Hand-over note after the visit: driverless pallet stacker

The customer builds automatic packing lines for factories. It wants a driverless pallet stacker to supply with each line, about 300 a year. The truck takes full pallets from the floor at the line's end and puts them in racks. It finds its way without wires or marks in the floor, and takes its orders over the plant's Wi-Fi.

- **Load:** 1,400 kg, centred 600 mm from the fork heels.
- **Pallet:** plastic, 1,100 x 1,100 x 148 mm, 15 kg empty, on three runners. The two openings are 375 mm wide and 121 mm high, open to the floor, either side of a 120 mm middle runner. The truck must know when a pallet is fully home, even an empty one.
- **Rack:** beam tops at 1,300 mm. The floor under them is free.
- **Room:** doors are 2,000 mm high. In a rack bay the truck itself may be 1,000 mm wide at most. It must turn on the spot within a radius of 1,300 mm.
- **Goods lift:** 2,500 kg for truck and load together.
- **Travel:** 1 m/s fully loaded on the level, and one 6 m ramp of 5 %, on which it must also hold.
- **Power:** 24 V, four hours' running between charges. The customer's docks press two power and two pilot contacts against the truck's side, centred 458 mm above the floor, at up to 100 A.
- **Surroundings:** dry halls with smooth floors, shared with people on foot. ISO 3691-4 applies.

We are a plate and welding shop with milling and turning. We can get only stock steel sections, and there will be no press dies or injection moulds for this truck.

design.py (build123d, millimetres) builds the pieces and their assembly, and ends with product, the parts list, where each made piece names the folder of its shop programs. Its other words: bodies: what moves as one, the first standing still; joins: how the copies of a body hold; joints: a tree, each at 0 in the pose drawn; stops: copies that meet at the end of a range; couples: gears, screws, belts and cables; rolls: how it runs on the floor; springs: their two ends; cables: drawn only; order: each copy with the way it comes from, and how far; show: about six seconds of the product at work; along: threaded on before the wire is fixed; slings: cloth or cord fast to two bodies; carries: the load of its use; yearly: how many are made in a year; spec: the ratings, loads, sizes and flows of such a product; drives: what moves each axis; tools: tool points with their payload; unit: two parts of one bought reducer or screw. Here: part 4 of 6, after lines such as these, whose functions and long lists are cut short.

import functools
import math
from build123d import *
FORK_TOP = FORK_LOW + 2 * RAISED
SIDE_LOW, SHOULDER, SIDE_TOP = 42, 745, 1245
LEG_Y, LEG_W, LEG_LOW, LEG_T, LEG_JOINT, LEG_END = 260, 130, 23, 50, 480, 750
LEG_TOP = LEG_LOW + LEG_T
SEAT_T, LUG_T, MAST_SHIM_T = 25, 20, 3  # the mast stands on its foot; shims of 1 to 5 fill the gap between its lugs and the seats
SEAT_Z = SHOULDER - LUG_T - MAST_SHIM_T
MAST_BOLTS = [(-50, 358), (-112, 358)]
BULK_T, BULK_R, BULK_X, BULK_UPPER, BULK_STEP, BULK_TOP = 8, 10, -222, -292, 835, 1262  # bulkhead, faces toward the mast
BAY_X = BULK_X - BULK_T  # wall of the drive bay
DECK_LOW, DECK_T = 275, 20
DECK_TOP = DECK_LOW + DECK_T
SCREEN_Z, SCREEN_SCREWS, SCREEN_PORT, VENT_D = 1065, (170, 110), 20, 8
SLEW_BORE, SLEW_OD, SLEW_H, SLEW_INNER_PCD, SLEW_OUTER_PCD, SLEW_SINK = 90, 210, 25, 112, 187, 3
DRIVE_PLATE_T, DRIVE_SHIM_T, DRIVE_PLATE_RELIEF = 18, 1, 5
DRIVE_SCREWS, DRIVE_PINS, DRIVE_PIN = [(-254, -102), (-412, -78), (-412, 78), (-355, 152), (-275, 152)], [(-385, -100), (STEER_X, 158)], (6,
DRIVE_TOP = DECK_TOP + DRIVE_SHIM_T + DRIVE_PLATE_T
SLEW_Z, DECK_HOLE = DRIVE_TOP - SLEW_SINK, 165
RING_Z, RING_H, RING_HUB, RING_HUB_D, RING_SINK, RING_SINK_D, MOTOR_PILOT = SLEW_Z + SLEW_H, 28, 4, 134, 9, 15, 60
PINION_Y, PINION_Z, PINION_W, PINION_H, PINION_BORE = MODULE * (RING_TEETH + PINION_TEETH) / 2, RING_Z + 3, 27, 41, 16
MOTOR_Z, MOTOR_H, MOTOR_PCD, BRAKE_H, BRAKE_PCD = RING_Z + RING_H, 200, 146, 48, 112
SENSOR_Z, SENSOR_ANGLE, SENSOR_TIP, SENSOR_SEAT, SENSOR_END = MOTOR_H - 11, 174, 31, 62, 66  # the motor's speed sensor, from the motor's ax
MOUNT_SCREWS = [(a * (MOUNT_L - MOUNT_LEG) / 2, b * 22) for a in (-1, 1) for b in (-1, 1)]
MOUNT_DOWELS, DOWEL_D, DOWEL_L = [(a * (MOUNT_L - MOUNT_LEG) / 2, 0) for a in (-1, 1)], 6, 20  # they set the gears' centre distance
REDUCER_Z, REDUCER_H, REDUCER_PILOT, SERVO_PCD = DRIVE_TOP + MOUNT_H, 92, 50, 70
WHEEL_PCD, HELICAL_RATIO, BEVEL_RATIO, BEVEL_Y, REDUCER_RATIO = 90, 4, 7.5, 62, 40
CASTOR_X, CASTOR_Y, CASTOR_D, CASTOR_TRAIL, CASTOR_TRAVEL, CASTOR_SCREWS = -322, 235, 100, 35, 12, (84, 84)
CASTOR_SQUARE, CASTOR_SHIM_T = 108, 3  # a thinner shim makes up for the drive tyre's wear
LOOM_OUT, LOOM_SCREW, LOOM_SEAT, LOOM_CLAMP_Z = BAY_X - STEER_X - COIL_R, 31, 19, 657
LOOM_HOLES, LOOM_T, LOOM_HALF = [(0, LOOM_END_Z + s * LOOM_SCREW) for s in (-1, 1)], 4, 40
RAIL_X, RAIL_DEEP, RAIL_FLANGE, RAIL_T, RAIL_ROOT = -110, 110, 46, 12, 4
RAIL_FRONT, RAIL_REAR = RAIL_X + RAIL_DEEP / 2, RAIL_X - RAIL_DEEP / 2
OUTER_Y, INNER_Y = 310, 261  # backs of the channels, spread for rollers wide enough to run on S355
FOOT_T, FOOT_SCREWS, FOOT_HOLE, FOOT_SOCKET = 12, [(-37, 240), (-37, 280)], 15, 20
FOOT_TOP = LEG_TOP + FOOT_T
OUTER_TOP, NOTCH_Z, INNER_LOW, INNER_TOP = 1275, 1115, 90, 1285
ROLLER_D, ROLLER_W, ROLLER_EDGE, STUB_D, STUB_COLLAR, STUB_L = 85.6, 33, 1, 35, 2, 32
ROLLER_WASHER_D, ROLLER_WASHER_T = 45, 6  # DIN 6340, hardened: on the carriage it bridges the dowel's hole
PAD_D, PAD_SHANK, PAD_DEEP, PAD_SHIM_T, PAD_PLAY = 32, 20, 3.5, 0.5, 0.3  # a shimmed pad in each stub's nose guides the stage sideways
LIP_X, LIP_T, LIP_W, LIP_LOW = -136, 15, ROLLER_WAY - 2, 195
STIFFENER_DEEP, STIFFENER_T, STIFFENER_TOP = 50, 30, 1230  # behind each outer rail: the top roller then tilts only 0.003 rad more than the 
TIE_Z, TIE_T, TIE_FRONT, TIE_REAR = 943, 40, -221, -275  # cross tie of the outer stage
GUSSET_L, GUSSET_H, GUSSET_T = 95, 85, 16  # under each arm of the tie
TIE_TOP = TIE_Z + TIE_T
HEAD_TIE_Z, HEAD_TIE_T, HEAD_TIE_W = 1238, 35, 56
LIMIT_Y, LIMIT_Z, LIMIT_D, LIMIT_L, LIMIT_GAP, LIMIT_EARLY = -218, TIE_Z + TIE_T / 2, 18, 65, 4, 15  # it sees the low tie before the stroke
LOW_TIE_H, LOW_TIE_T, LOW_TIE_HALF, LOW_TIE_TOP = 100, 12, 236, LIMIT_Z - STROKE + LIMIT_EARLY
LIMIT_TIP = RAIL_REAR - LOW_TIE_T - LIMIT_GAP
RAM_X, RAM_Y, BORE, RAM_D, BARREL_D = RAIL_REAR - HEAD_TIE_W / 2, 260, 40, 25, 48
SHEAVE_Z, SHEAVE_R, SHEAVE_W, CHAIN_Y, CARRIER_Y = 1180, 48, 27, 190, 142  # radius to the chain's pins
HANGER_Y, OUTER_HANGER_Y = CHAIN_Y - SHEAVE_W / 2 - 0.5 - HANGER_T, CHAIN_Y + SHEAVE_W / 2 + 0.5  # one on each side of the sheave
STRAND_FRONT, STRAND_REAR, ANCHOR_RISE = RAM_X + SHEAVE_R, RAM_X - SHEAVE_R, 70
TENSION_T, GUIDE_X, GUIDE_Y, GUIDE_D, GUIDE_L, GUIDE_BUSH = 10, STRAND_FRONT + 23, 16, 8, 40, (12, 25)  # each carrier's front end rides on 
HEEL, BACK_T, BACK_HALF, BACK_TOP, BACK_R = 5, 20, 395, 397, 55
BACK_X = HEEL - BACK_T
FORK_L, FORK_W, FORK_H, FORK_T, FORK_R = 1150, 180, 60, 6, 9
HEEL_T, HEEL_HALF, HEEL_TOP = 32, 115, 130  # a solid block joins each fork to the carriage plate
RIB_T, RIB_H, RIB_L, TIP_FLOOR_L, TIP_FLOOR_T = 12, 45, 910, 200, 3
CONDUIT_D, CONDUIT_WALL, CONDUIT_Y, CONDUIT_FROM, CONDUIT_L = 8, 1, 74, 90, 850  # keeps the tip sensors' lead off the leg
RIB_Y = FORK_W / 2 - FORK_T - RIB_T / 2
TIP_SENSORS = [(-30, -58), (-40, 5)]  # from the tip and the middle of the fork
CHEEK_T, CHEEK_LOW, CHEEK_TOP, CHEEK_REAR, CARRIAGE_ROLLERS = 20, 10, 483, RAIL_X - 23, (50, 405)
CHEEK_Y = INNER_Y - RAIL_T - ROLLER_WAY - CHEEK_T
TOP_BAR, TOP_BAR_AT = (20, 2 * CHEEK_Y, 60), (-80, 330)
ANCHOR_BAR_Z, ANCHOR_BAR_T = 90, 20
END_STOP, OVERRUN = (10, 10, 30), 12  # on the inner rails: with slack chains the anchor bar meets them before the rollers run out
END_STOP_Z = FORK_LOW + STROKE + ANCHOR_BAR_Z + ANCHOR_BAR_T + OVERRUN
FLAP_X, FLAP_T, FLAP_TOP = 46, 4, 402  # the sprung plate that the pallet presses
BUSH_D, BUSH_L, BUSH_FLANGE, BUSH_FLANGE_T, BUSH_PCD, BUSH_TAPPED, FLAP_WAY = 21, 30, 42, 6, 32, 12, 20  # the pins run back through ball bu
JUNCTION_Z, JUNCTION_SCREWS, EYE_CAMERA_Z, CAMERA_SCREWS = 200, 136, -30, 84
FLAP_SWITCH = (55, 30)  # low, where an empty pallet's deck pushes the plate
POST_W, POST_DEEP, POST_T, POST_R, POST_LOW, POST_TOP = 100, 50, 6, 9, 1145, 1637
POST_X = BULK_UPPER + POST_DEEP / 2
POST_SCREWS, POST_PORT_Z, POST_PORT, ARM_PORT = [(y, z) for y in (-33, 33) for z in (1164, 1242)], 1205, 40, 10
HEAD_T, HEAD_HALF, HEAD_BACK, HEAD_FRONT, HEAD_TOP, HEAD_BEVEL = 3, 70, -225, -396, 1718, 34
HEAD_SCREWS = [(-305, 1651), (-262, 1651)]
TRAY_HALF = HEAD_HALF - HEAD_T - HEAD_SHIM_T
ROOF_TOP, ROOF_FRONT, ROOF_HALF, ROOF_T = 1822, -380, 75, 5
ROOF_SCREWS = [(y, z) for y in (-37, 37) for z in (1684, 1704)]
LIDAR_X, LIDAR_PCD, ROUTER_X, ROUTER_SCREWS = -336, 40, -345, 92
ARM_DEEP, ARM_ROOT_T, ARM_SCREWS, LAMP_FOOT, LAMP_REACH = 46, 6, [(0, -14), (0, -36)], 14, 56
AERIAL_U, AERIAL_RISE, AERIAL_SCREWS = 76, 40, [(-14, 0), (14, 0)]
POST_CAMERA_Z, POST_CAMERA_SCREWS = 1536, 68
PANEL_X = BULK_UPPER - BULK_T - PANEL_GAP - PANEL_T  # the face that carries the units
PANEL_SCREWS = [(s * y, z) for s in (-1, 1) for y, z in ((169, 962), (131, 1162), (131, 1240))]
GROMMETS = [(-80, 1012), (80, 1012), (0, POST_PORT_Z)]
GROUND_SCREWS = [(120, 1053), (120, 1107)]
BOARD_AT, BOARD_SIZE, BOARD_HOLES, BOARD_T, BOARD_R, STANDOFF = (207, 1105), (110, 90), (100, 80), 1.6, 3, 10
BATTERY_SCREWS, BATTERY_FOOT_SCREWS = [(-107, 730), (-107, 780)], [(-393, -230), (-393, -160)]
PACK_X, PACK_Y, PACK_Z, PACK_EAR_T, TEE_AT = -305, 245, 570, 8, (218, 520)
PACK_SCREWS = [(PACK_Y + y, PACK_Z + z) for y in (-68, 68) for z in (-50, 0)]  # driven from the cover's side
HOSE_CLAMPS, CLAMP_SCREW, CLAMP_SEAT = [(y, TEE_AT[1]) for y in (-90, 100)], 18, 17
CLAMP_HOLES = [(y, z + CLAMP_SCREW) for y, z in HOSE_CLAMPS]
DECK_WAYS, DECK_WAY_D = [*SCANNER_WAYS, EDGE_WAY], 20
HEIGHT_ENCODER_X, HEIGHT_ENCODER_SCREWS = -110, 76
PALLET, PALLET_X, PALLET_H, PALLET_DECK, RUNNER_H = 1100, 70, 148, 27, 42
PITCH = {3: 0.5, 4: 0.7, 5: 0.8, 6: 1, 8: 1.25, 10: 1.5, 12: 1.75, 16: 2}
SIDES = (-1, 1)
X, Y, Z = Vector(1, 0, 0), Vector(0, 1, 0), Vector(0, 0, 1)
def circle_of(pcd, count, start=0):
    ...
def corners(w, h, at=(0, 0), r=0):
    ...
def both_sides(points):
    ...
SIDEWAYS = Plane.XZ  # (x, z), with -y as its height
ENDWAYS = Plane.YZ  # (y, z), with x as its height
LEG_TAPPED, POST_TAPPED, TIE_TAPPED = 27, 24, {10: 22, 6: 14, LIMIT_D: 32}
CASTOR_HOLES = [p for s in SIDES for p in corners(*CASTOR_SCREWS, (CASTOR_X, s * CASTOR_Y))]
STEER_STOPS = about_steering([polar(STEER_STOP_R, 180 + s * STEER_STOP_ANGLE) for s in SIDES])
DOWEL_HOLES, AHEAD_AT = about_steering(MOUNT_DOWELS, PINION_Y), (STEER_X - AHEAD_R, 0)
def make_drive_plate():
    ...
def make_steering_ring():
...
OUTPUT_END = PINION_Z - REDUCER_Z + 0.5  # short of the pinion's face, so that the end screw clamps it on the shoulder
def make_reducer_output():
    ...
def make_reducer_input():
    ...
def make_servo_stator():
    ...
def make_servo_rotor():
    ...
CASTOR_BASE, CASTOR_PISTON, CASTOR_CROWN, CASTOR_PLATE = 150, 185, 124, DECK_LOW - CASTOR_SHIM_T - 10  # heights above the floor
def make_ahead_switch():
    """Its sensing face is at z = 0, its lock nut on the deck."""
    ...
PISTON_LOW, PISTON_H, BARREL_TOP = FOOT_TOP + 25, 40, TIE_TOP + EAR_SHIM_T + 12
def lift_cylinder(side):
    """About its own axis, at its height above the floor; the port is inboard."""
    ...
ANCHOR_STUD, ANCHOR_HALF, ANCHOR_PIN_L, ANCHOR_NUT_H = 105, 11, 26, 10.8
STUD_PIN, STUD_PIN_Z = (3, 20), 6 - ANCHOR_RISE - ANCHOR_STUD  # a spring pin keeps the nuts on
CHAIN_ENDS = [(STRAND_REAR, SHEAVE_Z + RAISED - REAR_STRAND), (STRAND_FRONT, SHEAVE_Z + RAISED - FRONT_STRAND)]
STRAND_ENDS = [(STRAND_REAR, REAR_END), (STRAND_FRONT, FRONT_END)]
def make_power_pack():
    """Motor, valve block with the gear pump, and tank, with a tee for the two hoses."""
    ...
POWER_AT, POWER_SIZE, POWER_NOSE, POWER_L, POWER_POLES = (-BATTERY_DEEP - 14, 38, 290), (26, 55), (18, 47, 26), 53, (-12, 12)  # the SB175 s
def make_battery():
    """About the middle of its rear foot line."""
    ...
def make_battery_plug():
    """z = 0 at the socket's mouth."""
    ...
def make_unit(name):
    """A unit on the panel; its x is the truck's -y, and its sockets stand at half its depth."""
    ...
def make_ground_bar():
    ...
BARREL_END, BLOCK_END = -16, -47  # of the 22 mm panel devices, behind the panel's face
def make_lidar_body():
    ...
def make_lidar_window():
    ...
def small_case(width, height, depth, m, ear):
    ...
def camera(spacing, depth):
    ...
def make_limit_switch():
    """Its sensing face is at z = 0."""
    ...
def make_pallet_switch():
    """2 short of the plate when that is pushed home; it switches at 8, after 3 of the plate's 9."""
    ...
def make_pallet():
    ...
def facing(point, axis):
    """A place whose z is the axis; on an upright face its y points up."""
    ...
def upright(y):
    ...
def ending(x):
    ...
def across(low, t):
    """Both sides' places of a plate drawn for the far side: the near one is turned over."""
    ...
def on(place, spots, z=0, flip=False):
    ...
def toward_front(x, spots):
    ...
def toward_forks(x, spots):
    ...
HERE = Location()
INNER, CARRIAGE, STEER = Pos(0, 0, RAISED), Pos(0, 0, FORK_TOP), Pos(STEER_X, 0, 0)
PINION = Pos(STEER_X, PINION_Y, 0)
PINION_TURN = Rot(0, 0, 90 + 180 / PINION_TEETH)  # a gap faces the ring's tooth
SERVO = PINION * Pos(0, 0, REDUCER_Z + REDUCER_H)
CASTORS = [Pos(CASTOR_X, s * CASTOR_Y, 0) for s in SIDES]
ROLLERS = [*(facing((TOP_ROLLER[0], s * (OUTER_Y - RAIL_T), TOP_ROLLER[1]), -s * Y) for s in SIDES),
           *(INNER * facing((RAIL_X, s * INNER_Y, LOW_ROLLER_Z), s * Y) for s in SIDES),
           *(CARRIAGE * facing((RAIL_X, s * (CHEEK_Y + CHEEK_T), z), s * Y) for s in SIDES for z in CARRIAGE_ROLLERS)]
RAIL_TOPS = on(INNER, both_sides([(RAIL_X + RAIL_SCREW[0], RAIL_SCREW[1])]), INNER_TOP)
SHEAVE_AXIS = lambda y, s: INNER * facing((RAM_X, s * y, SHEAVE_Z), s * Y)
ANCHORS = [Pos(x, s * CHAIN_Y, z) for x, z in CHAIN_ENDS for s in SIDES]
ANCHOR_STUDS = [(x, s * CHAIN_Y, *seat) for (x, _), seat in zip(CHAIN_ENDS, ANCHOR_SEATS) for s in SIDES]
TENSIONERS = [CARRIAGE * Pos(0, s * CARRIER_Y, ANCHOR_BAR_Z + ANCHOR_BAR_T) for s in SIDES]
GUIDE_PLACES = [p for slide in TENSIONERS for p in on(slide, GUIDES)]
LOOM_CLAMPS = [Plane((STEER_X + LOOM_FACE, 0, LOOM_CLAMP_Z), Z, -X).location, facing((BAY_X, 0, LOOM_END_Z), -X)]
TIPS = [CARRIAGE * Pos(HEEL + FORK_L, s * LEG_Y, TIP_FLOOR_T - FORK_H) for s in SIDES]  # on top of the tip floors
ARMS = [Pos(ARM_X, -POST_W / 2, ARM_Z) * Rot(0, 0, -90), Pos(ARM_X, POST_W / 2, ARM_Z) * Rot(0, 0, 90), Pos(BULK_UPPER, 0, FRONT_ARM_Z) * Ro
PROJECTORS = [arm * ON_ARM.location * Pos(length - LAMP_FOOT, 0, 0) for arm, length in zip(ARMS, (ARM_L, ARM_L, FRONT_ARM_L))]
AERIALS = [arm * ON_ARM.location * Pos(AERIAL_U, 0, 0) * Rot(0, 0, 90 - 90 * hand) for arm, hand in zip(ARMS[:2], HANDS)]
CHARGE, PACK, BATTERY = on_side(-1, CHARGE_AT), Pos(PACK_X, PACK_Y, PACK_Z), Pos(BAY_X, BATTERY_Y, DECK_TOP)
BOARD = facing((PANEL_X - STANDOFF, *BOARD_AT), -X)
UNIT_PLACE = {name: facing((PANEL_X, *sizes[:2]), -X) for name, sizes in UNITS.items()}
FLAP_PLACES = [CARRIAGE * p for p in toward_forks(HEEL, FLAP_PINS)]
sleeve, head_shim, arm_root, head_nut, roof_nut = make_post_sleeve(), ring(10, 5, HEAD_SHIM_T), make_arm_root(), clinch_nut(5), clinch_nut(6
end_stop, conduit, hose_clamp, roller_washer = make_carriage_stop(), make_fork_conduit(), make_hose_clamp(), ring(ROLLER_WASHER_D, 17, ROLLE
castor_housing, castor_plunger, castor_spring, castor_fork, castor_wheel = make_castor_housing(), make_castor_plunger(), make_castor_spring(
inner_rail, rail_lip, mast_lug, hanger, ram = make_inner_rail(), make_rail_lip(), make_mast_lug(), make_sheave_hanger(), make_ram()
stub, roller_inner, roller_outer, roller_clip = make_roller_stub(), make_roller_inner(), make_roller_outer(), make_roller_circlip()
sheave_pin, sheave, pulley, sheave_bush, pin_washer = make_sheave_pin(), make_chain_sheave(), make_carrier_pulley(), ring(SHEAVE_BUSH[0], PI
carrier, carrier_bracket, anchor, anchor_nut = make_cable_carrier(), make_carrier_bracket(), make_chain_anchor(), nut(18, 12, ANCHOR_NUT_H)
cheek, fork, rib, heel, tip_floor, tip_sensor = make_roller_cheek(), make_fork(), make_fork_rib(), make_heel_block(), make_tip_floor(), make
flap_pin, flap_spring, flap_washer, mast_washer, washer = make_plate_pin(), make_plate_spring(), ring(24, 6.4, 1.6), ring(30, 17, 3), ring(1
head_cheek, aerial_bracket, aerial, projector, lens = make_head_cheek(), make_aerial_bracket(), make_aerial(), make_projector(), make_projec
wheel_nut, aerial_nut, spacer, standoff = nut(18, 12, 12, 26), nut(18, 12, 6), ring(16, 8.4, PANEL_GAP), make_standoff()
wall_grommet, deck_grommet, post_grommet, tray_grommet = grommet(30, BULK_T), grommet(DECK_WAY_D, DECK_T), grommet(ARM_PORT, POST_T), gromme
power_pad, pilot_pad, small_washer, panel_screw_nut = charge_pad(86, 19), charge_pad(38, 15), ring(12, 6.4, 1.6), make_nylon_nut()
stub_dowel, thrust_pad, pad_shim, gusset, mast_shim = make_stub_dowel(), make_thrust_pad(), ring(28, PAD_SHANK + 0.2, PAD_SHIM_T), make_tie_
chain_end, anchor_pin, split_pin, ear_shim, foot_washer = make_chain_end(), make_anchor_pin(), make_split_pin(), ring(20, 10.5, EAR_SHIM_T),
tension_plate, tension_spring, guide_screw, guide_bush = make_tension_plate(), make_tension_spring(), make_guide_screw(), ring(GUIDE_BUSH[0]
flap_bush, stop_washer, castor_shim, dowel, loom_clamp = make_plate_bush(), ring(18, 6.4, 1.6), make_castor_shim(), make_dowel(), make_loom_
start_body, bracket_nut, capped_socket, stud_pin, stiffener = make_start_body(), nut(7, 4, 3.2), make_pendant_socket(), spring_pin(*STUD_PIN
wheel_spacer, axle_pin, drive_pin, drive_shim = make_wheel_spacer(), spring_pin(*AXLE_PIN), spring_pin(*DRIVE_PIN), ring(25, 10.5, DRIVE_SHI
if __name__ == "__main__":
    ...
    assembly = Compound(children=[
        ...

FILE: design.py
        *[p * facing((-CASTOR_TRAIL, 0, CASTOR_D / 2), Y) * castor_wheel for p in CASTORS],  # Castor wheel
        *[p * Pos(0, 0, DECK_LOW - CASTOR_SHIM_T) * castor_shim for p in CASTORS],  # Castor shim
        *[p * screw("cap", 10, 30) for p in on(HERE, CASTOR_HOLES, CASTOR_PLATE, True)],  # Castor screw
        *[p * drive_shim for p in on(HERE, DRIVE_SCREWS, DECK_TOP)],  # Drive shim
        Pos(0, 0, DRIVE_TOP - DRIVE_PLATE_T) * make_drive_plate(),  # Drive plate-1
        *[p * drive_pin for p in on(HERE, DRIVE_PINS, DRIVE_TOP)],  # Drive pin
        *[p * screw("cap", 10, 35) for p in on(HERE, DRIVE_SCREWS, DRIVE_TOP)],  # Drive screw
        STEER * Pos(0, 0, SLEW_Z) * make_slew_outer_ring(),  # Slewing outer ring-1
        STEER * Pos(0, 0, SLEW_Z) * make_slew_inner_ring(),  # Slewing inner ring-1
        *[p * screw("cap", 8, 30) for p in on(STEER, circle_of(SLEW_OUTER_PCD, 12, 15), RING_Z - 8.6)],  # Slewing screw
        STEER * Pos(0, 0, RING_Z) * make_steering_ring(),  # Steering ring-1
        *[p * screw("cap", 8, 60) for p in on(STEER, circle_of(SLEW_INNER_PCD, 12), MOTOR_Z - RING_SINK)],  # Ring screw
        *[p * screw("cap", 10, 16) for p in on(HERE, STEER_STOPS, DECK_LOW, True)],  # Steering stop
        Pos(*AHEAD_AT, DECK_LOW - 1) * make_ahead_switch(),  # Ahead switch-1
        STEER * make_gearbox_case(),  # Gearbox case-1
        STEER * make_gearbox_input(),  # Gearbox input-1
        STEER * Pos(0, BEVEL_Y, 0) * make_bevel_shaft(),  # Bevel shaft-1
        STEER * make_gearbox_output(),  # Gearbox output-1
        STEER * make_drive_rim(),  # Drive rim-1
        STEER * make_drive_tyre(),  # Drive tyre-1
        *[p * wheel_nut for p in on(STEER * AXLE_PLANE.location, WHEEL_STUDS, WHEEL_FACE - WHEEL_WEB, True)],  # Wheel nut
        STEER * Pos(0, 0, MOTOR_Z) * make_traction_stator(),  # Traction stator-1
        STEER * Pos(0, 0, MOTOR_Z) * make_traction_rotor(),  # Traction rotor-1
        STEER * Pos(0, 0, MOTOR_Z) * SENSOR_AXIS.location * make_speed_sensor(),  # Speed sensor-1
        *[p * screw("cap", 8, 30) for p in on(STEER, circle_of(MOTOR_PCD, 4, 45), MOTOR_Z + 12)],  # Motor screw
        STEER * Pos(0, 0, BRAKE_Z) * make_brake_body(),  # Brake body-1
        STEER * Pos(0, 0, BRAKE_Z) * make_brake_disc(),  # Brake disc-1
        STEER * Pos(0, 0, BRAKE_Z) * make_brake_lever(),  # Brake lever-1
        STEER * Pos(0, 0, ENCODER_Z) * make_loom_bracket(),  # Loom bracket-1
        *[p * screw("cap", 6, 65) for p in on(STEER, BRAKE_SCREWS, ENCODER_Z + LOOM_T)],  # Brake screw
        *[p * loom_clamp for p in LOOM_CLAMPS],  # Loom clamp
        *[p * screw("cap", 5, 25) for at in LOOM_CLAMPS for p in on(at, both_sides([(0, LOOM_SCREW)]), LOOM_SEAT)],  # Loom screw
        STEER * Pos(0, 0, ENCODER_Z) * make_encoder_case(),  # Encoder case-1
        STEER * Pos(0, 0, ENCODER_Z) * make_encoder_disc(),  # Encoder disc-1
        *[p * screw("cap", 4, 10) for p in on(STEER, ENCODER_SCREWS, ENCODER_Z + 3)],  # Encoder screw
        PINION * Pos(0, 0, DRIVE_TOP) * make_steering_mount(),  # Steering mount-1
        *[p * dowel for p in on(HERE, DOWEL_HOLES, DRIVE_TOP - DOWEL_L / 2)],  # Mount dowel
        *[p * screw("cap", 8, 100) for p in on(PINION, MOUNT_SCREWS, REDUCER_Z)],  # Mount screw
        PINION * Pos(0, 0, PINION_Z) * PINION_TURN * make_steering_pinion(),  # Steering pinion-1
        PINION * PINION_TURN * facing((PINION_BORE / 2 + 0.4 * KEY_W + 8, 0, PINION_Z + PINION_SCREW_Z), X) * screw("set", 5, 8),  # Pinion screw-1
        PINION * Pos(0, 0, PINION_Z - 1.6) * flap_washer,  # Pinion washer-1
        PINION * facing((0, 0, PINION_Z - 1.6), -Z) * screw("cap", 6, 16),  # Pinion end screw-1
        PINION * Pos(0, 0, REDUCER_Z) * make_reducer_case(),  # Reducer case-1
        PINION * Pos(0, 0, REDUCER_Z) * PINION_TURN * make_reducer_output(),  # Reducer output-1
        PINION * Pos(0, 0, REDUCER_Z) * make_reducer_input(),  # Reducer input-1
        *[p * screw("cap", 5, 20) for p in on(PINION, SERVO_SCREWS, REDUCER_Z + 8)],  # Reducer screw
        SERVO * make_servo_stator(),  # Servo stator-1
        SERVO * make_servo_rotor(),  # Servo rotor-1
        *[p * screw("cap", 4, 16) for p in on(SERVO, circle_of(SERVO_PCD, 4), 7)],  # Servo screw
        Pos(0, 0, LEG_TOP) * make_mast_foot(),  # Mast foot-1
        make_near_outer_rail(),  # Near outer rail-1
        make_far_outer_rail(),  # Far outer rail-1
        Pos(0, 0, TIE_Z) * make_mast_tie(),  # Mast tie-1
        *[Pos(RAIL_REAR, y, TIE_Z) * SIDEWAYS.location * gusset for y in (GUSSET_T - OUTER_Y, OUTER_Y)],  # Tie gusset
        *[Pos(RAIL_REAR - STIFFENER_DEEP / 2, s * (TIE_ARM + STIFFENER_T / 2), (TIE_TOP + STIFFENER_TOP) / 2) * stiffener for s in SIDES],  # Rail stiffener
        *[p * mast_lug for p in across(SHOULDER - LUG_T, LUG_T)],  # Mast lug
        *[p * mast_shim for p in across(SEAT_Z, MAST_SHIM_T)],  # Mast shim
        *[p * mast_washer for p in on(HERE, both_sides(MAST_BOLTS), SHOULDER)],  # Mast washer
        *[p * screw("hex", 16, 50) for p in on(HERE, both_sides(MAST_BOLTS), SHOULDER + 3)],  # Mast bolt
        *[p * foot_washer for p in on(HERE, both_sides(FOOT_SCREWS), FOOT_TOP)],  # Foot washer
        *[p * screw("cap", 12, 35) for p in on(HERE, both_sides(FOOT_SCREWS), FOOT_TOP + 2.5)],  # Foot screw
        Pos(RAM_X, -RAM_Y, 0) * lift_cylinder(-1),  # Near cylinder-1
        Pos(RAM_X, RAM_Y, 0) * lift_cylinder(1),  # Far cylinder-1
        INNER * Pos(RAM_X, -RAM_Y, 0) * ram,  # Near ram-1
        INNER * Pos(RAM_X, RAM_Y, 0) * ram,  # Far ram-1
        *[p * ear_shim for p in on(HERE, TIE_HOLES[10], TIE_TOP)],  # Cylinder shim
        *[p * screw("cap", 10, 30) for p in on(HERE, TIE_HOLES[10], BARREL_TOP)],  # Cylinder screw
        *[INNER * Pos(RAIL_X, 0, 0) * Rot(0, 0, 90 + 90 * s) * Pos(-RAIL_X, 0, 0) * inner_rail for s in SIDES],  # Inner rail
        *[INNER * Pos(LIP_X - LIP_T / 2, s * (INNER_Y + LIP_W / 2), (LIP_LOW + INNER_TOP) / 2) * rail_lip for s in SIDES],  # Rail lip
        *[p * small_washer for p in RAIL_TOPS],  # Rail washer
        *[p * Pos(0, 0, 1.6) * screw("cap", 6, 10) for p in RAIL_TOPS],  # Rail screw
        INNER * Pos(RAM_X, 0, HEAD_TIE_Z) * make_head_tie(),  # Head tie-1
        INNER * Pos(RAIL_REAR - LOW_TIE_T / 2, 0, LOW_TIE_TOP - LOW_TIE_H / 2) * make_low_tie(),  # Low tie-1
        *[INNER * Pos(RAIL_REAR + END_STOP[0] / 2, s * (INNER_Y - RAIL_FLANGE - END_STOP[1] / 2), END_STOP_Z + END_STOP[2] / 2) * end_stop for s in SIDES],  # Carriage stop
        *[SHEAVE_AXIS(y, s) * hanger for y in (HANGER_Y, OUTER_HANGER_Y) for s in SIDES],  # Sheave hanger
        *[p * screw("sunk", 12, 55) for p in on(INNER, both_sides([(RAM_X, RAM_Y)]), HEAD_TIE_Z + HEAD_TIE_T)],  # Ram screw
        *[SHEAVE_AXIS(HANGER_Y, s) * sheave_pin for s in SIDES],  # Sheave pin
        *[SHEAVE_AXIS(CHAIN_Y, s) * sheave for s in SIDES],  # Chain sheave
        *[SHEAVE_AXIS(CHAIN_Y - SHEAVE_BUSH[1] / 2, s) * sheave_bush for s in SIDES],  # Sheave bush
        *[SHEAVE_AXIS(CARRIER_Y, s) * Rot(180, 0, 0) * pulley for s in SIDES],  # Carrier pulley
        *[SHEAVE_AXIS(HANGER_Y - PIN_END - 2.5, s) * pin_washer for s in SIDES],  # Pulley washer
        *[SHEAVE_AXIS(HANGER_Y - PIN_END - 2.5, s) * Rot(180, 0, 0) * screw("hex", 10, 20) for s in SIDES],  # Pulley bolt
        *[p * stub for p in ROLLERS],  # Roller stub
        *[p * roller_inner for p in ROLLERS],  # Roller inner
        *[p * roller_outer for p in ROLLERS],  # Roller outer
        *[p * Pos(0, 0, STUB_COLLAR + ROLLER_RACE) * roller_clip for p in ROLLERS],  # Roller circlip
        *[p * stub_dowel for p in ROLLERS],  # Stub dowel
        *[p * Pos(0, 0, STUB_L) * pad_shim for p in ROLLERS],  # Pad shim
        *[p * Pos(0, 0, STUB_L + PAD_SHIM_T) * thrust_pad for p in ROLLERS],  # Thrust pad
        *[p * Pos(0, 0, -RAIL_T) * Rot(180, 0, 0) * screw("sunk", 16, 35) for p in ROLLERS[:4]],  # Roller screw
        *[p * Pos(0, 0, -CHEEK_T - ROLLER_WASHER_T) * roller_washer for p in ROLLERS[4:]],  # Roller washer
        *[p * Pos(0, 0, -CHEEK_T - ROLLER_WASHER_T) * Rot(180, 0, 0) * screw("hex", 16, 50) for p in ROLLERS[4:]],  # Roller bolt
        *[p * chain_end for p in ANCHORS],  # Chain end
        *[p * anchor for p in ANCHORS],  # Chain anchor
        *[facing((x, s * (CHAIN_Y - ANCHOR_HALF), z), s * Y) * anchor_pin for x, z in CHAIN_ENDS for s in SIDES],  # Anchor pin
        *[Pos(x, s * (CHAIN_Y + ANCHOR_HALF + 1), z) * split_pin for x, z in CHAIN_ENDS for s in SIDES],  # Split pin
        *[Pos(x, y, top) * anchor_nut for x, y, _, top in ANCHOR_STUDS],  # Lock nut
        *[Pos(x, y, under - ANCHOR_NUT_H) * anchor_nut for x, y, under, _ in ANCHOR_STUDS],  # Anchor nut
        *[Pos(x, y, under - 2 * ANCHOR_NUT_H) * anchor_nut for x, y, under, _ in ANCHOR_STUDS],  # Jam nut
        *[p * Pos(0, 0, STUD_PIN_Z) * Rot(90, 0, 0) * Pos(0, 0, STUD_PIN[1] / 2) * stud_pin for p in ANCHORS],  # Stud pin
        *[p * tension_plate for p in TENSIONERS],  # Tension plate
        *[p * guide_bush for p in GUIDE_PLACES],  # Guide bush
        *[p * Pos(0, 0, TENSION_T) * tension_spring for p in GUIDE_PLACES],  # Tension spring
        *[p * Pos(0, 0, GUIDE_L - 1.6) * washer for p in GUIDE_PLACES],  # Guide washer
        *[p * guide_screw for p in GUIDE_PLACES],  # Guide screw
        *[Pos(0, s * CARRIER_Y, 0) * carrier for s in SIDES],  # Cable carrier

        *[Pos(x, s * CARRIER_Y, z - ANCHOR_RISE) * carrier_bracket for x, z in STRAND_ENDS for s in SIDES],  # Carrier bracket
        *[p * screw("cap", 6, 12) for x, z in STRAND_ENDS for p in on(HERE, bracket_holes(x), z - ANCHOR_RISE + 4)],  # Bracket screw
        facing((LIMIT_TIP, LIMIT_Y, LIMIT_Z), X) * make_limit_switch(),  # Limit switch-1
        facing((TIE_FRONT, LIMIT_Y, LIMIT_Z), X) * nut(24, LIMIT_D, 4),  # Limit nut-1
        Pos(HEIGHT_ENCODER_X, 0, FOOT_TOP) * Rot(0, 0, 90) * small_case(HEIGHT_ENCODER_SCREWS - 12, 60, 60, 5, 6),  # Height encoder-1
        *[p * screw("cap", 5, 12) for p in on(HERE, HEIGHT_ENCODER_HOLES, FOOT_TOP + 4)],  # Height encoder screw
        CARRIAGE * ending(BACK_X) * make_carriage_plate(),  # Carriage plate-1
        *[CARRIAGE * upright(y) * cheek for y in (-CHEEK_Y, CHEEK_Y + CHEEK_T)],  # Roller cheek
        CARRIAGE * Pos(0, 0, ANCHOR_BAR_Z) * make_anchor_bar(),  # Anchor bar-1
        CARRIAGE * facing((HEIGHT_ENCODER_X, 0, ANCHOR_BAR_Z), -Z) * screw("cap", 5, 10),  # Wire screw-1
        CARRIAGE * Pos(TOP_BAR_AT[0], 0, TOP_BAR_AT[1]) * make_top_bar(),  # Top bar-1
        *[CARRIAGE * Pos(HEEL, s * LEG_Y, 0) * fork for s in SIDES],  # Fork
        *[CARRIAGE * Pos(HEEL + HEEL_T + RIB_L / 2, s * LEG_Y + k * RIB_Y, RIB_H / 2 - FORK_H) * rib for s in SIDES for k in SIDES],  # Fork rib
        *[CARRIAGE * facing((HEEL, s * LEG_Y, 0), X) * heel for s in SIDES],  # Heel block
        *[CARRIAGE * facing((HEEL + CONDUIT_FROM, s * (LEG_Y - CONDUIT_Y), -FORK_T - CONDUIT_D / 2), X) * conduit for s in SIDES],  # Fork conduit
        *[p * Pos(0, 0, -TIP_FLOOR_T) * tip_floor for p in TIPS],  # Tip floor
        *[p * tip_sensor for tip in TIPS for p in on(tip, TIP_SENSORS)],  # Tip sensor
        *[p * screw("sunk", 3, 10) for tip in TIPS for p in on(tip, TIP_SCREWS, -TIP_FLOOR_T, True)],  # Tip screw
        CARRIAGE * ending(FLAP_X) * make_pallet_plate(),  # Pallet plate-1
        *[p * flap_pin for p in FLAP_PLACES],  # Plate pin
        *[p * flap_bush for p in FLAP_PLACES],  # Plate bush
        *[p * screw("cap", 4, 16) for at in FLAP_PLACES for p in on(at, BUSH_SCREWS, BUSH_FLANGE_T)],  # Bush screw
        *[p * Pos(0, 0, -1.6) * stop_washer for p in FLAP_PLACES],  # Stop washer
        *[p * Pos(0, 0, -1.6) * Rot(180, 0, 0) * screw("button", 6, 12) for p in FLAP_PLACES],  # Stop screw
        *[p * Pos(0, 0, BUSH_FLANGE_T) * flap_spring for p in FLAP_PLACES],  # Plate spring
        *[p * Pos(0, 0, FLAP_PIN_L + FLAP_T) * flap_washer for p in FLAP_PLACES],  # Plate washer
        *[p * Pos(0, 0, FLAP_PIN_L + FLAP_T + 1.6) * screw("button", 6, 16) for p in FLAP_PLACES],  # Plate screw
        CARRIAGE * facing((BACK_X, *FLAP_SWITCH), X) * make_pallet_switch(),  # Pallet switch-1
        CARRIAGE * facing((HEEL, 0, EYE_CAMERA_Z), X) * camera(CAMERA_SCREWS, 28),  # Pallet camera-1
        *[CARRIAGE * p * screw("cap", 5, 12) for p in toward_forks(HEEL + 4, CAMERA_HOLES)],  # Pallet camera screw
        CARRIAGE * facing((BACK_X, 0, JUNCTION_Z), -X) * small_case(JUNCTION_SCREWS - 16, 80, 36, 5, 8),  # Junction box-1
        *[CARRIAGE * p * screw("cap", 5, 12) for p in toward_front(BACK_X - 4, JUNCTION_HOLES)],  # Junction screw
        Pos(PALLET_X + PALLET / 2, 0, FORK_TOP + PALLET_DECK - PALLET_H) * make_pallet(),  # Pallet-1
        Pos(POST_X, 0, 0) * make_post(),  # Post-1
        *[p * sleeve for p in toward_forks(BULK_UPPER, POST_SCREWS)],  # Post sleeve
        *[p * screw("button", 8, 60) for p in toward_forks(BULK_UPPER + POST_DEEP, POST_SCREWS)],  # Post screw
        make_head_tray(),  # Head tray-1
        make_head_shell(),  # Head shell-1
        *[upright(y) * head_cheek for y in (HEAD_T - HEAD_HALF, HEAD_HALF)],  # Head cheek
        *[facing((x, s * HEAD_HALF, z), s * Y) * screw("button", 5, 10) for s in SIDES for x, z in HEAD_SCREWS],  # Head screw
        *[facing((x, s * TRAY_HALF, z), s * Y) * head_shim for s in SIDES for x, z in HEAD_SCREWS],  # Head shim
        *[facing((x, s * (TRAY_HALF - HEAD_T), z), -s * Y) * head_nut for s in SIDES for x, z in HEAD_SCREWS],  # Head nut
        make_lidar_roof(),  # Lidar roof-1
        *[p * small_washer for p in toward_forks(HEAD_BACK + ROOF_T, ROOF_SCREWS)],  # Roof washer
        *[p * screw("button", 6, 16) for p in toward_forks(HEAD_BACK + ROOF_T + 1.6, ROOF_SCREWS)],  # Roof screw
        *[p * roof_nut for p in toward_front(HEAD_BACK - HEAD_T, ROOF_SCREWS)],  # Roof nut
        Pos(LIDAR_X, 0, HEAD_TOP) * make_lidar_body(),  # Lidar body-1
        Pos(LIDAR_X, 0, HEAD_TOP + 10) * make_lidar_window(),  # Lidar window-1
        *[p * screw("cap", 4, 8) for p in on(HERE, LIDAR_SCREWS, HEAD_TOP - HEAD_T, True)],  # Lidar screw
        Pos(ROUTER_X, 0, POST_TOP + HEAD_T) * Rot(0, 0, 90) * small_case(ROUTER_SCREWS - 12, 50, 24, 3, 6),  # Radio-1
        *[p * screw("cap", 3, 8) for p in on(HERE, ROUTER_HOLES, POST_TOP + HEAD_T + 4)],  # Radio screw
        ARMS[0] * make_side_lamp_arm(),  # Side lamp arm-1
        ARMS[1] * make_far_lamp_arm(),  # Far lamp arm-1
        ARMS[2] * make_front_lamp_arm(),  # Front lamp arm-1
        *[arm * ending(0) * arm_root for arm in ARMS],  # Arm root
        *[arm * p * screw("button", 6, 12) for arm in ARMS for p in toward_forks(ARM_ROOT_T, ARM_SCREWS)],  # Arm screw
        *[p * projector for p in PROJECTORS],  # Projector
        *[p * lens for p in PROJECTORS],  # Projector lens
        *[p * screw("button", 6, 12) for at in PROJECTORS for p in on(at, [(0, 0)], -HEAD_T, True)],  # Projector screw
        *[p * aerial_bracket for p in AERIALS],  # Aerial bracket
        *[p * screw("button", 4, 12) for at in AERIALS for p in on(at, AERIAL_SCREWS, -HEAD_T, True)],  # Aerial bracket screw
        *[p * bracket_nut for at in AERIALS for p in on(at, AERIAL_SCREWS, HEAD_T)],  # Aerial bracket nut
        *[p * Pos(0, 0, AERIAL_RISE) * aerial for p in AERIALS],  # Aerial
        *[p * Pos(0, 0, AERIAL_RISE - HEAD_T - 6) * aerial_nut for p in AERIALS],  # Aerial nut
        facing((BULK_UPPER, 0, POST_CAMERA_Z), -X) * camera(POST_CAMERA_SCREWS, 52),  # Obstacle camera-1
        *[p * screw("cap", 5, 10) for p in toward_front(BULK_UPPER - 4, POST_CAMERA_HOLES)],  # Obstacle camera screw
        ending(PANEL_X) * make_panel(),  # Panel-1
        *[p * spacer for p in toward_front(BULK_UPPER - BULK_T, PANEL_SCREWS)],  # Panel spacer
        *[p * washer for p in toward_forks(BULK_UPPER, PANEL_SCREWS)],  # Panel washer
        *[p * screw("button", 8, 40) for p in toward_forks(BULK_UPPER + 1.6, PANEL_SCREWS)],  # Panel screw
        *[p * panel_screw_nut for p in toward_front(PANEL_X, PANEL_SCREWS)],  # Panel nut
        *[p * wall_grommet for p in toward_forks(BULK_UPPER, GROMMETS)],  # Wall grommet
        *[p * deck_grommet for p in on(HERE, DECK_WAYS, DECK_TOP)],  # Deck grommet
        *[facing((arm.position.X, arm.position.Y, ARM_PORT_Z), Plane(arm).x_dir) * post_grommet for arm in ARMS],  # Post grommet
        *[p * tray_grommet for p in on(HERE, AERIAL_WAYS, POST_TOP + HEAD_T)],  # Tray grommet
        facing((BULK_UPPER - BULK_T, GROUND_SCREWS[0][0], 1080), -X) * make_ground_bar(),  # Ground bar-1
        *[p * screw("button", 5, 16) for p in toward_forks(BULK_UPPER, GROUND_SCREWS)],  # Ground screw
        UNIT_PLACE["Main fuse"] * make_unit("Main fuse"),  # Main fuse-1
        UNIT_PLACE["Charge contactor"] * make_unit("Charge contactor"),  # Charge contactor-1
        UNIT_PLACE["Main contactor"] * make_unit("Main contactor"),  # Main contactor-1
        UNIT_PLACE["Traction controller"] * make_unit("Traction controller"),  # Traction controller-1
        UNIT_PLACE["Steering drive"] * make_unit("Steering drive"),  # Steering drive-1
        UNIT_PLACE["Safety controller"] * make_unit("Safety controller"),  # Safety controller-1
        UNIT_PLACE["Computer"] * make_unit("Computer"),  # Computer-1
        UNIT_PLACE["Safety converter"] * make_unit("Safety converter"),  # Safety converter-1
        UNIT_PLACE["Converter"] * make_unit("Converter"),  # Converter-1
        UNIT_PLACE["Sounder"] * make_unit("Sounder"),  # Sounder-1
        *[p * screw("cap", 5, 10) for p in toward_front(PANEL_X - 4, UNIT_HOLES)],  # Unit screw
        *[p * standoff for p in toward_front(PANEL_X, BOARD_POSTS)],  # Board standoff
        BOARD * make_io_board(),  # IO board-1
        *[p * screw("cap", 3, 6) for p in on(BOARD, corners(*BOARD_HOLES), BOARD_T)],  # Board screw
        BATTERY * make_battery(),  # Battery-1
        BATTERY * Pos(POWER_AT) * make_battery_plug(),  # Battery plug-1
        *[p * screw("cap", 8, 12) for p in toward_front(BAY_X - 4, BATTERY_SCREWS) + on(HERE, BATTERY_FOOT_SCREWS, DECK_TOP + 4)],  # Battery screw
        PACK * make_power_pack(),  # Power pack-1
        *[p * screw("cap", 8, 16) for p in toward_front(BAY_X - PACK_EAR_T, PACK_SCREWS)],  # Pump screw
        *[p * hose_clamp for p in toward_forks(BULK_X, HOSE_CLAMPS)],  # Hose clamp
        *[p * screw("cap", 6, 25) for p in toward_forks(BULK_X + CLAMP_SEAT, CLAMP_HOLES)],  # Clamp screw
    ])


# ======== The product
BLACK = "#16171a paint"


def made(name, material="structural steel S355", finish=BLACK, **more):
    return {name: {"folder": name.lower().replace(" ", "_"), "material": material, "finish": finish, **more}}


def bought(what, material, finish, grams, **more):
    return {"bought": what, "material": material, "finish": finish, "grams": grams, **more}


def threads(m, spots, start, end, plane=Plane.XY, male=False, pitch=None):
    point = lambda u, v, w: [round(c, 3) for c in plane.from_local_coords((u, v, w))]
    return [{"male": male, "d": m, "pitch": pitch or PITCH[m], "from": point(u, v, start), "to": point(u, v, end)} for u, v in spots]


def copies(name, first, last=None):
    """Name-1 to Name-first, or Name-first to Name-last."""
    return [f"{name}-{k}" for k in (range(first, last + 1) if last else range(1, first + 1))]


def one(*names):
    return [f"{name}-1" for name in names]


def each(k, *names):
    return [f"{name}-{k}" for name in names]


MIDDLE = [(0, 0)]
BARREL_THREAD = threads(22, MIDDLE, BARREL_END, -0.5, male=True, pitch=1.5)
NUT_THREAD = threads(22, MIDDLE, 0, 6, pitch=1.5)
STOP, START = "emergency stop button 22 mm, twist release, 2 NC", "green reset and start button for a 22 mm hole, momentary, 2 NO"
KEY = "key switch for a 22 mm hole, off and on, 1 NO"
HAND_CHARGER = "capped socket for a hand charger, 24 V 30 A, two poles and a pilot, for a 22 mm hole"
LAMP, SOCKET = "signal lamp 45 mm, LED, 24 V 1 W, green, for a 22 mm hole", "capped socket for the hand pendant, 8 poles, for a 22 mm hole"
CHARGER, LIDAR = "charging contact plate 24 V 100 A with two pilot contacts", "navigation lidar 360 degrees, 24 V 10 W"
PROJECTOR, CASTOR = "red line projector 24 V 6 W", "sprung swivel castor 100 x 40 polyurethane, 12 mm travel, 300 N preload, 300 kg"
SLEWING, ROLLER = "bolted crossed roller bearing 90 x 210 x 25, plain holes, static 76.8 kN", "sealed mast roller bearing 35 x 85.6 x 33, static 48 kN"
GEARBOX, REDUCER = "upright helical and bevel wheel gearbox 30:1, 1200 kg", "planetary reducer 62 mm, 40:1, 50 N m rated, 90 N m peak, 4 kN radial"
MOTOR, SERVO_MOTOR = "AC traction motor 24 V 1.5 kW, 4.8 N m at 3000 rpm, 15 N m peak, 3500 rpm at most", "servo motor 24 V 400 W, 1.27 N m, 3.8 N m peak, 3000 rpm, with absolute encoder"
BRAKE, ENCODER = "spring-applied brake 12 N m, 24 V 30 W, bore 20, 128 x 48, with a latching hand release", "safety encoder SIL 2 with sine and cosine tracks, bore 12, 24 V 2 W"
DRIVE_WHEEL = "drive wheel 230 x 75, polyurethane on cast iron, 5 holes"
POWER_PACK = ("hydraulic power pack 24 V 3 kW, 0 to 13 l/min, 3 l tank, with a contactor that has a mirror contact, CAN speed controller, check valve, relief valve at 160 bar, "
              "and a seat valve with a poppet switch in line with a pressure-compensated proportional lowering valve")
LOAD_WHEEL = "pallet truck load wheel 80 x 70, polyurethane on steel, bored for two 6204, 700 kg"
LIMIT = "inductive proximity switch M18 x 65 with its nut, range 8, 24 V 10 mA"
CYLINDER = "single-acting hydraulic cylinder 40/25 x 760 with hose-burst valve, 180 bar, {} hand"

# Screws of M8 and over are class 10.9; all that have no locking nut are set with medium thread locker.
FASTENERS = {
    "ISO4762 M3x6": ["Board screw"], "ISO4762 M3x8": ["Radio screw"], "ISO4762 M4x8": ["Lidar screw"], "ISO4762 M4x10": ["Encoder screw"], "ISO4762 M4x12": ["Scanner screw"],
    "ISO4762 M4x16": ["Servo screw", "Bush screw"], "ISO4762 M5x10": ["Unit screw", "Obstacle camera screw", "Wire screw"], "ISO4762 M5x12": ["Height encoder screw", "Pallet camera screw", "Junction screw"],
    "ISO4762 M5x20": ["Reducer screw"], "ISO4762 M5x25": ["Loom screw"], "ISO4762 M6x10": ["Column screw", "Rail screw"], "ISO4762 M6x12": ["Bracket screw"], "ISO4762 M6x16": ["Pinion end screw"], "ISO4762 M6x25": ["Clamp screw"],
    "ISO4762 M6x65": ["Brake screw"], "ISO4762 M8x12": ["Battery screw"], "ISO4762 M8x16": ["Pump screw"], "ISO4762 M8x30": ["Slewing screw", "Motor screw"], "ISO4762 M8x60": ["Ring screw"],
    "ISO4762 M8x100": ["Mount screw"], "ISO4762 M10x16": ["Steering stop"], "ISO4762 M10x30": ["Cylinder screw", "Castor screw"], "ISO4762 M10x35": ["Drive screw"],
    "ISO4762 M10x40": ["Bumper screw"], "ISO4762 M12x35": ["Foot screw"],
    "ISO7380 M4x10": ["Screen screw"], "ISO7380 M4x12": ["Aerial bracket screw"], "ISO7380 M5x10": ["Head screw"], "ISO7380 M5x16": ["Charge screw", "Ground screw"], "ISO7380 M6x8": ["Guard screw"],
    "ISO7380 M6x12": ["Stop screw", "Cover screw", "Arm screw", "Projector screw"], "ISO7380 M6x16": ["Plate screw", "Roof screw"], "ISO7380 M8x40": ["Panel screw"], "ISO7380 M8x60": ["Post screw"],
    "ISO10642 M3x10": ["Tip screw"], "ISO10642 M4x12": ["Pad screw"], "ISO10642 M12x55": ["Ram screw"], "ISO2338 6x20": ["Mount dowel"],
    "ISO4017 M10x20": ["Pulley bolt"], "ISO4017 M16x50": ["Roller bolt", "Mast bolt"], "ISO4026 M5x8": ["Pinion screw"], "ISO4026 M6x20": ["Pin screw"],
    "ISO4032 M4": ["Aerial bracket nut"], "ISO4032 M12": ["Lock nut", "Anchor nut", "Jam nut"], "ISO4035 M12": ["Aerial nut"], "ISO7040 M8": ["Panel nut"], "CLINCH M5": ["Head nut"], "CLINCH M6": ["Roof nut"],
    "ISO7089 M6": ["Roof washer", "Cover washer", "Rail washer"], "ISO7089 M8": ["Panel washer", "Guide washer"], "ISO7089 M12": ["Foot washer"], "ISO7089 M16": ["Mast washer"],
}

PIECES = {
    **{k: v for name in ("Leg", "Wheel head", "Cross bar", "Column wall", "Lower column face", "Upper column face", "Mast seat", "Lifting block", "Deck", "Rocker", "Mast foot",
                         "Tie gusset", "Mast lug", "Rail lip", "Head tie", "Low tie", "Sheave hanger", "Carriage plate",
                         "Roller cheek", "Anchor bar", "Top bar", "Fork", "Fork rib", "Heel block", "Carriage stop", "Lidar roof") for k, v in made(name).items()},
    **{k: v for name in ("Near side plate", "Far side plate", "Bulkhead", "Drive guard", "Skirt", "Bumper tube", "Bumper shelf", "Bumper post", "Apron", "Tip floor", "Pallet plate",
                         "Guard lid", "Fork conduit", "Post", "Post sleeve", "Head tray", "Head shell", "Head cheek", "Side lamp arm", "Front lamp arm", "Arm root", "Aerial bracket",
                         "Loom bracket", "Tension plate")
       for k, v in made(name, "mild steel S235").items()},
    **made("Mast tie", threads=threads(LIMIT_D, [(LIMIT_Y, TIE_T / 2)], TIE_FRONT, TIE_FRONT - TIE_TAPPED[LIMIT_D], ENDWAYS, pitch=1)),
    **{k: v for name in ("Near outer rail", "Far outer rail", "Inner rail") for k, v in made(name, "structural steel S690QL").items()},
    **made("Mast shim", "galvanised steel DX51D", "zinc steel"), **made("Castor shim", "galvanised steel DX51D", "zinc steel"),
    **made("Stub dowel", "alloy steel 42CrMo4", "blackened steel"), **made("Thrust pad", "acetal (POM)", "black plastic"),
    **made("Front cover", "ABS", "#c8352e plastic"), **made("Hood", "ABS", "#c8352e plastic"),
    **made("Rating plate", "aluminium 5052-H32", "aluminium"), **made("Panel", "aluminium 5052-H32", "aluminium"), **made("IO board", "FR4", "green plastic"),
    **made("Load axle", "steel C45", "steel"), **made("Rocker pin", "alloy steel 42CrMo4", "zinc steel"),
    **made("Steering ring", "alloy steel 42CrMo4", "blackened steel"),
    **made("Steering pinion", "alloy steel 42CrMo4", "blackened steel"), **made("Steering mount", "aluminium 6061-T6", "aluminium"),
    **made("Roller stub", "alloy steel 42CrMo4", "blackened steel"), **made("Sheave pin", "alloy steel 42CrMo4", "blackened steel"),
    **made("Chain sheave", "steel C45", "blackened steel"), **made("Carrier pulley", "acetal (POM)", "black plastic"),
    **made("Plate pin", "hardened shaft steel", "ground steel"),
    **made("Plate spring", "spring steel", "steel"), **made("Tension spring", "spring steel", "steel"),
    **made("Drive plate", finish="blackened steel"), **made("Rail stiffener"), **made("Wheel spacer", "mild steel S235", "steel"), **made("Far lamp arm", "mild steel S235"),
    **{name: {"bought": size, "finish": "zinc steel"} for size, names in FASTENERS.items() for name in names},
    **{name: {"bought": "BEARING 6204", "finish": "ground steel"} for name in ("Wheel bearing inner", "Wheel bearing outer")},
    "Roller screw": bought("countersunk socket screw DIN 7991 M16 x 35, 10.9", "steel", "blackened steel", 62, threads=threads(16, MIDDLE, -7.5, -35, male=True)),
    "Roller washer": bought("heavy washer DIN 6340 17 x 45 x 6, hardened and tempered to 350 HV", "steel", "blackened steel", 64),
    "Wheel nut": bought("serrated flange nut M12, class 8, zinc plated, DIN 6923", "steel", "zinc steel", 20, threads=threads(12, MIDDLE, 0, 12)),
    "Lifting eye": bought("high-tensile eye bolt M12, grade 8, 1000 kg upright, zinc-flake coated", "forged alloy steel", "zinc steel", 170, threads=threads(12, MIDDLE, -20, 0, male=True)),
    "Roller circlip": bought("shaft circlip DIN 471 35 x 1.5, groove 33 x 1.6", "spring steel", "blackened steel", 4, flexible=True),
    **{name: bought("shim ring 20 x 28 x 2, steel, DIN 988", "steel", "steel", 4.7) for name in ("Wheel shim", "Rocker shim")},
    "Pulley washer": bought("large washer ISO 7093 M10", "steel", "zinc steel", 12),
    **{name: bought("large washer 6.4 x 24 x 1.6", "steel", "zinc steel", 5) for name in ("Plate washer", "Pinion washer")},
    "Stop washer": bought("large washer ISO 7093 M6", "steel", "zinc steel", 2.8),
    "Plate bush": bought("linear ball bush 12 x 21 x 30, flanged, 410 N", "bearing steel", "ground steel", 76),
    "Pad shim": bought("shim ring 20 x 28 x 0.5, steel, DIN 988", "steel", "steel", 1.2),
    "Cylinder shim": bought("shim ring 10.5 x 20 x 2, steel, picked to fill the gap", "steel", "steel", 3.6),
    "Drive shim": bought("shim ring 10.5 x 25 x 1, steel, picked to fill the gap", "steel", "steel", 3.2),
    "Head shim": bought("shim ring 5 x 10 x 1, steel, DIN 988, picked to fill the gap", "steel", "steel", 0.5),
    "Axle pin": bought("slotted spring pin ISO 8752 4 x 40, heavy duty", "spring steel", "blackened steel", 2.4),
    "Drive pin": bought("slotted spring pin ISO 8752 6 x 30, heavy duty", "spring steel", "blackened steel", 4),
    "Guide bush": bought("sintered bronze bush 8 x 12 x 25", "sintered bronze", "bronze", 10),
    "Guide screw": bought("shoulder screw 8 x 40, M6, ISO 7379, 12.9", "alloy steel 12.9", "blackened steel", 23, threads=threads(6, MIDDLE, -2.6, -11, male=True)),
    "Loom clamp": bought("split clamp block for three cables of 8 and three of 5, two M5 screws", "PP", "black plastic", 28),
    "Hose clamp": bought("hose clamp block for 13 mm, one M6 screw", "PP", "black plastic", 22),
    "Panel spacer": bought("aluminium spacer 8.4 x 16 x 15", "aluminium", "aluminium", 6),
    "Board standoff": bought("hexagon standoff M3 x 10, male and female", "brass", "brass", 2, threads=threads(3, MIDDLE, -6, 0, male=True) + threads(3, MIDDLE, STANDOFF, STANDOFF - 7)),
    **{f"{place} grommet": bought(f"rubber cable grommet, hole {hole}, wall {wall}", "rubber", "black rubber", grams)
       for place, hole, wall, grams in (("Wall", 30, BULK_T, 5), ("Deck", DECK_WAY_D, DECK_T, 4), ("Post", 10, POST_T, 0.4), ("Tray", 8, HEAD_T, 0.2))},
    "Tube plug": bought("tube plug for 28 x 2 tube", "LDPE", "black plastic", 6),
    "Sheave bush": bought("wrapped composite bush 25 x 28 x 25", "steel", "bronze", 24),
    "Roller inner": bought(ROLLER, "bearing steel", "steel", 240), "Roller outer": bought(ROLLER, "bearing steel", "steel", 870),
    "Chain anchor": bought("leaf chain anchor LH1034 with M12 stud", "forged steel", "blackened steel", 210, threads=threads(12, MIDDLE, -70 - ANCHOR_STUD, -45, male=True)),
    "Chain end": bought("either end of a leaf chain LH1034, ISO 4347, 75 pitches with inner links at both ends, 48.9 kN", "hardened steel", "blackened steel", 180),
    "Anchor pin": bought("hardened anchor pin 5.95 x 26 for leaf chain LH1034", "hardened steel", "steel", 6.5),
    "Split pin": bought("opened split pin ISO1234 1.6 x 10, in 6 mm pin, zinc-plated steel", "mild steel", "zinc steel", 0.17, flexible=True),
    "Stud pin": bought("slotted spring pin ISO 8752 3 x 20, heavy duty", "spring steel", "blackened steel", 0.7),
    "Cable carrier": bought("cable carrier 13 x 18, pitch 20", "PA6", "black plastic", 160),
    "Carrier bracket": bought("end bracket 13 x 18 for an energy chain", "PA6", "black plastic", 20),
    "Near cylinder": bought(CYLINDER.format("left"), "steel", BLACK, 6500), "Far cylinder": bought(CYLINDER.format("right"), "steel", BLACK, 6500),
    **{f"{side} ram": bought(CYLINDER.format(hand), "steel, hard chromed", "chrome", 4600, threads=threads(12, MIDDLE, HEAD_TIE_Z, HEAD_TIE_Z - 26)) for side, hand in (("Near", "left"), ("Far", "right"))},
    "Power pack": bought(POWER_PACK, "steel", "dark grey paint", 20500),
    "Slewing outer ring": bought(SLEWING, "bearing steel", "ground steel", 3041), "Slewing inner ring": bought(SLEWING, "bearing steel", "ground steel", 1859),
    "Gearbox case": bought(GEARBOX, "cast iron", "dark grey paint", 14000, threads=threads(8, circle_of(SLEW_INNER_PCD, 12), SLEW_Z, SLEW_Z - 20)),
    "Gearbox input": bought(GEARBOX, "steel", "steel", 500), "Bevel shaft": bought(GEARBOX, "steel", "steel", 1100),
    "Gearbox output": bought(GEARBOX, "steel", "steel", 3700, threads=threads(12, WHEEL_STUDS, STUD_END, WHEEL_FACE - 6, AXLE_PLANE, male=True)),
    "Load hub": bought(LOAD_WHEEL, "steel", "steel", 760), "Load tread": bought(LOAD_WHEEL, "polyurethane", "#7a4630 plastic", 180),
    "Drive rim": bought(DRIVE_WHEEL, "cast iron", "dark grey paint", 5200), "Drive tyre": bought(DRIVE_WHEEL, "polyurethane", "#7a4630 plastic", 1150),
    "Traction stator": bought(MOTOR, "aluminium", "aluminium", 11500, threads=threads(6, BRAKE_SCREWS, MOTOR_H, MOTOR_H - 15) + threads(12, MIDDLE, SENSOR_SEAT, SENSOR_TIP + 1, SENSOR_AXIS, pitch=1)),
    "Traction rotor": bought(MOTOR, "steel", "steel", 5500),
    "Speed sensor": bought("Hall speed sensor M12 x 1, two channels, 24 V 10 mA", "brass", "chrome", 25, threads=threads(12, MIDDLE, SENSOR_TIP, SENSOR_SEAT, male=True, pitch=1)),
    "Brake body": bought(BRAKE, "steel", "zinc steel", 2900, threads=threads(4, ENCODER_SCREWS, BRAKE_H, BRAKE_H - 10)), "Brake disc": bought(BRAKE, "aluminium", "dark grey", 250),
    "Brake lever": bought(BRAKE, "steel", "zinc steel", 35),
    "Encoder case": bought(ENCODER, "aluminium", "black plastic", 170), "Encoder disc": bought(ENCODER, "steel", "steel", 30),
    "Reducer case": bought(REDUCER, "aluminium", "aluminium", 700, threads=threads(4, circle_of(SERVO_PCD, 4), REDUCER_H, REDUCER_H - 16)),
    "Reducer output": bought(REDUCER, "steel", "steel", 450, threads=threads(6, MIDDLE, OUTPUT_END, OUTPUT_END + 16)), "Reducer input": bought(REDUCER, "steel", "steel", 100),
    "Servo stator": bought(SERVO_MOTOR, "aluminium", BLACK, 1000), "Servo rotor": bought(SERVO_MOTOR, "steel", "steel", 400),
    "Castor housing": bought(CASTOR, "steel", "zinc steel", 2050), "Castor plunger": bought(CASTOR, "steel", "steel", 1100), "Castor fork": bought(CASTOR, "steel", "zinc steel", 1100),
    "Castor spring": bought(CASTOR, "spring steel", "steel", 250), "Castor wheel": bought(CASTOR, "polyurethane", "#7a4630 plastic", 900),
    "Battery": bought("lithium iron phosphate battery 24 V 150 Ah in a steel case with two grips and two lifting eyes, with protection board, thermistors, 300 A fuse, SB175 socket, "
                      "a fused 30 A charger inlet, and a precharged disconnect relay that a key switch holds and a charger's pilot wakes", "steel", "dark grey paint", 42000),
    "Battery plug": bought("battery plug SB175, two poles for 50 mm2, keyed for 24 V", "PC", "red plastic", 190),
    "Main fuse": bought("fuse block 32 V 500 A with a minus bar and six outlets, fused 250, 125, 40, 10, 10 and 2 A", "PA6", "black plastic", 560),
    "Main contactor": bought("contactor 24 V 250 A with a mirror contact, coil 12 W", "PA6", "black plastic", 450),
    "Charge contactor": bought("contactor 24 V 150 A, coil 10 W", "PA6", "black plastic", 400),
    "Traction controller": bought("AC motor controller 24 V 240 A with precharge, speed output and two-channel safe torque off", "aluminium", "black plastic", 1100),
    "Steering drive": bought("servo drive 24 V 20 A, 60 A peak, with two-channel safe torque off", "aluminium", "dark grey paint", 350),
    "Safety controller": bought("safety controller 24 V 8 W, two channels, with two speed inputs and four short-circuit-proof two-pole outputs of 2 A", "PC", "yellow plastic", 400),
    "Computer": bought("fanless navigation computer 24 V 20 W with three CAN ports and an Ethernet switch with three PoE ports", "aluminium", "aluminium", 1100),
    **{name: bought("isolated DC converter 24 V to 24 V, 150 W", "aluminium", "aluminium", 300) for name in ("Safety converter", "Converter")},
    "Sounder": bought("voice sounder 24 V 3 W", "ABS", "black plastic", 80),
    "Ground bar": bought("ground bar, 6 ways", "brass", "brass", 200, threads=threads(5, [(0, -27), (0, 27)], 0, 12)),
    "Screen": bought("touch screen 7 inch, 24 V 5 W", "ABS", "black plastic", 550, threads=threads(4, corners(*SCREEN_SCREWS), 0, 9)),
    "Stop body": bought(STOP, "PA6", "yellow plastic", 14, threads=BARREL_THREAD), "Stop head": bought(STOP, "PA6", "red plastic", 14),
    "Stop nut": bought(STOP, "PA6", "grey plastic", 4, threads=NUT_THREAD), "Stop contacts": bought(STOP, "PA6", "grey plastic", 28),
    "Start body": bought(START, "PA6", "chrome", 12, threads=BARREL_THREAD), "Start button": bought(START, "PC", "#1f5a38 plastic", 3),
    "Start nut": bought(START, "PA6", "grey plastic", 4, threads=NUT_THREAD), "Start contacts": bought(START, "PA6", "grey plastic", 19),
    "Key body": bought(KEY, "PA6", "black plastic", 12, threads=BARREL_THREAD), "Key lock": bought(KEY, "zinc", "chrome", 24),
    "Key nut": bought(KEY, "PA6", "grey plastic", 2.5, threads=NUT_THREAD), "Key contacts": bought(KEY, "PA6", "grey plastic", 20),
    "Safety edge": bought("safety contact edge 24 x 25 with a saddle for 28 tube, 650 long, 24 V, 8.2 kilohm", "rubber EPDM", "black rubber", 330),

    "Ahead switch": bought("inductive safety switch M12 x 50, two outputs, range 4, 24 V 10 mA", "brass", "chrome", 35, threads=threads(12, MIDDLE, 0, DECK_T + 1, male=True, pitch=1)),
    "Status lamp": bought(LAMP, "PC", "#2fe39a plastic", 45, threads=BARREL_THREAD), "Lamp nut": bought(LAMP, "PA6", "grey plastic", 4, threads=NUT_THREAD),
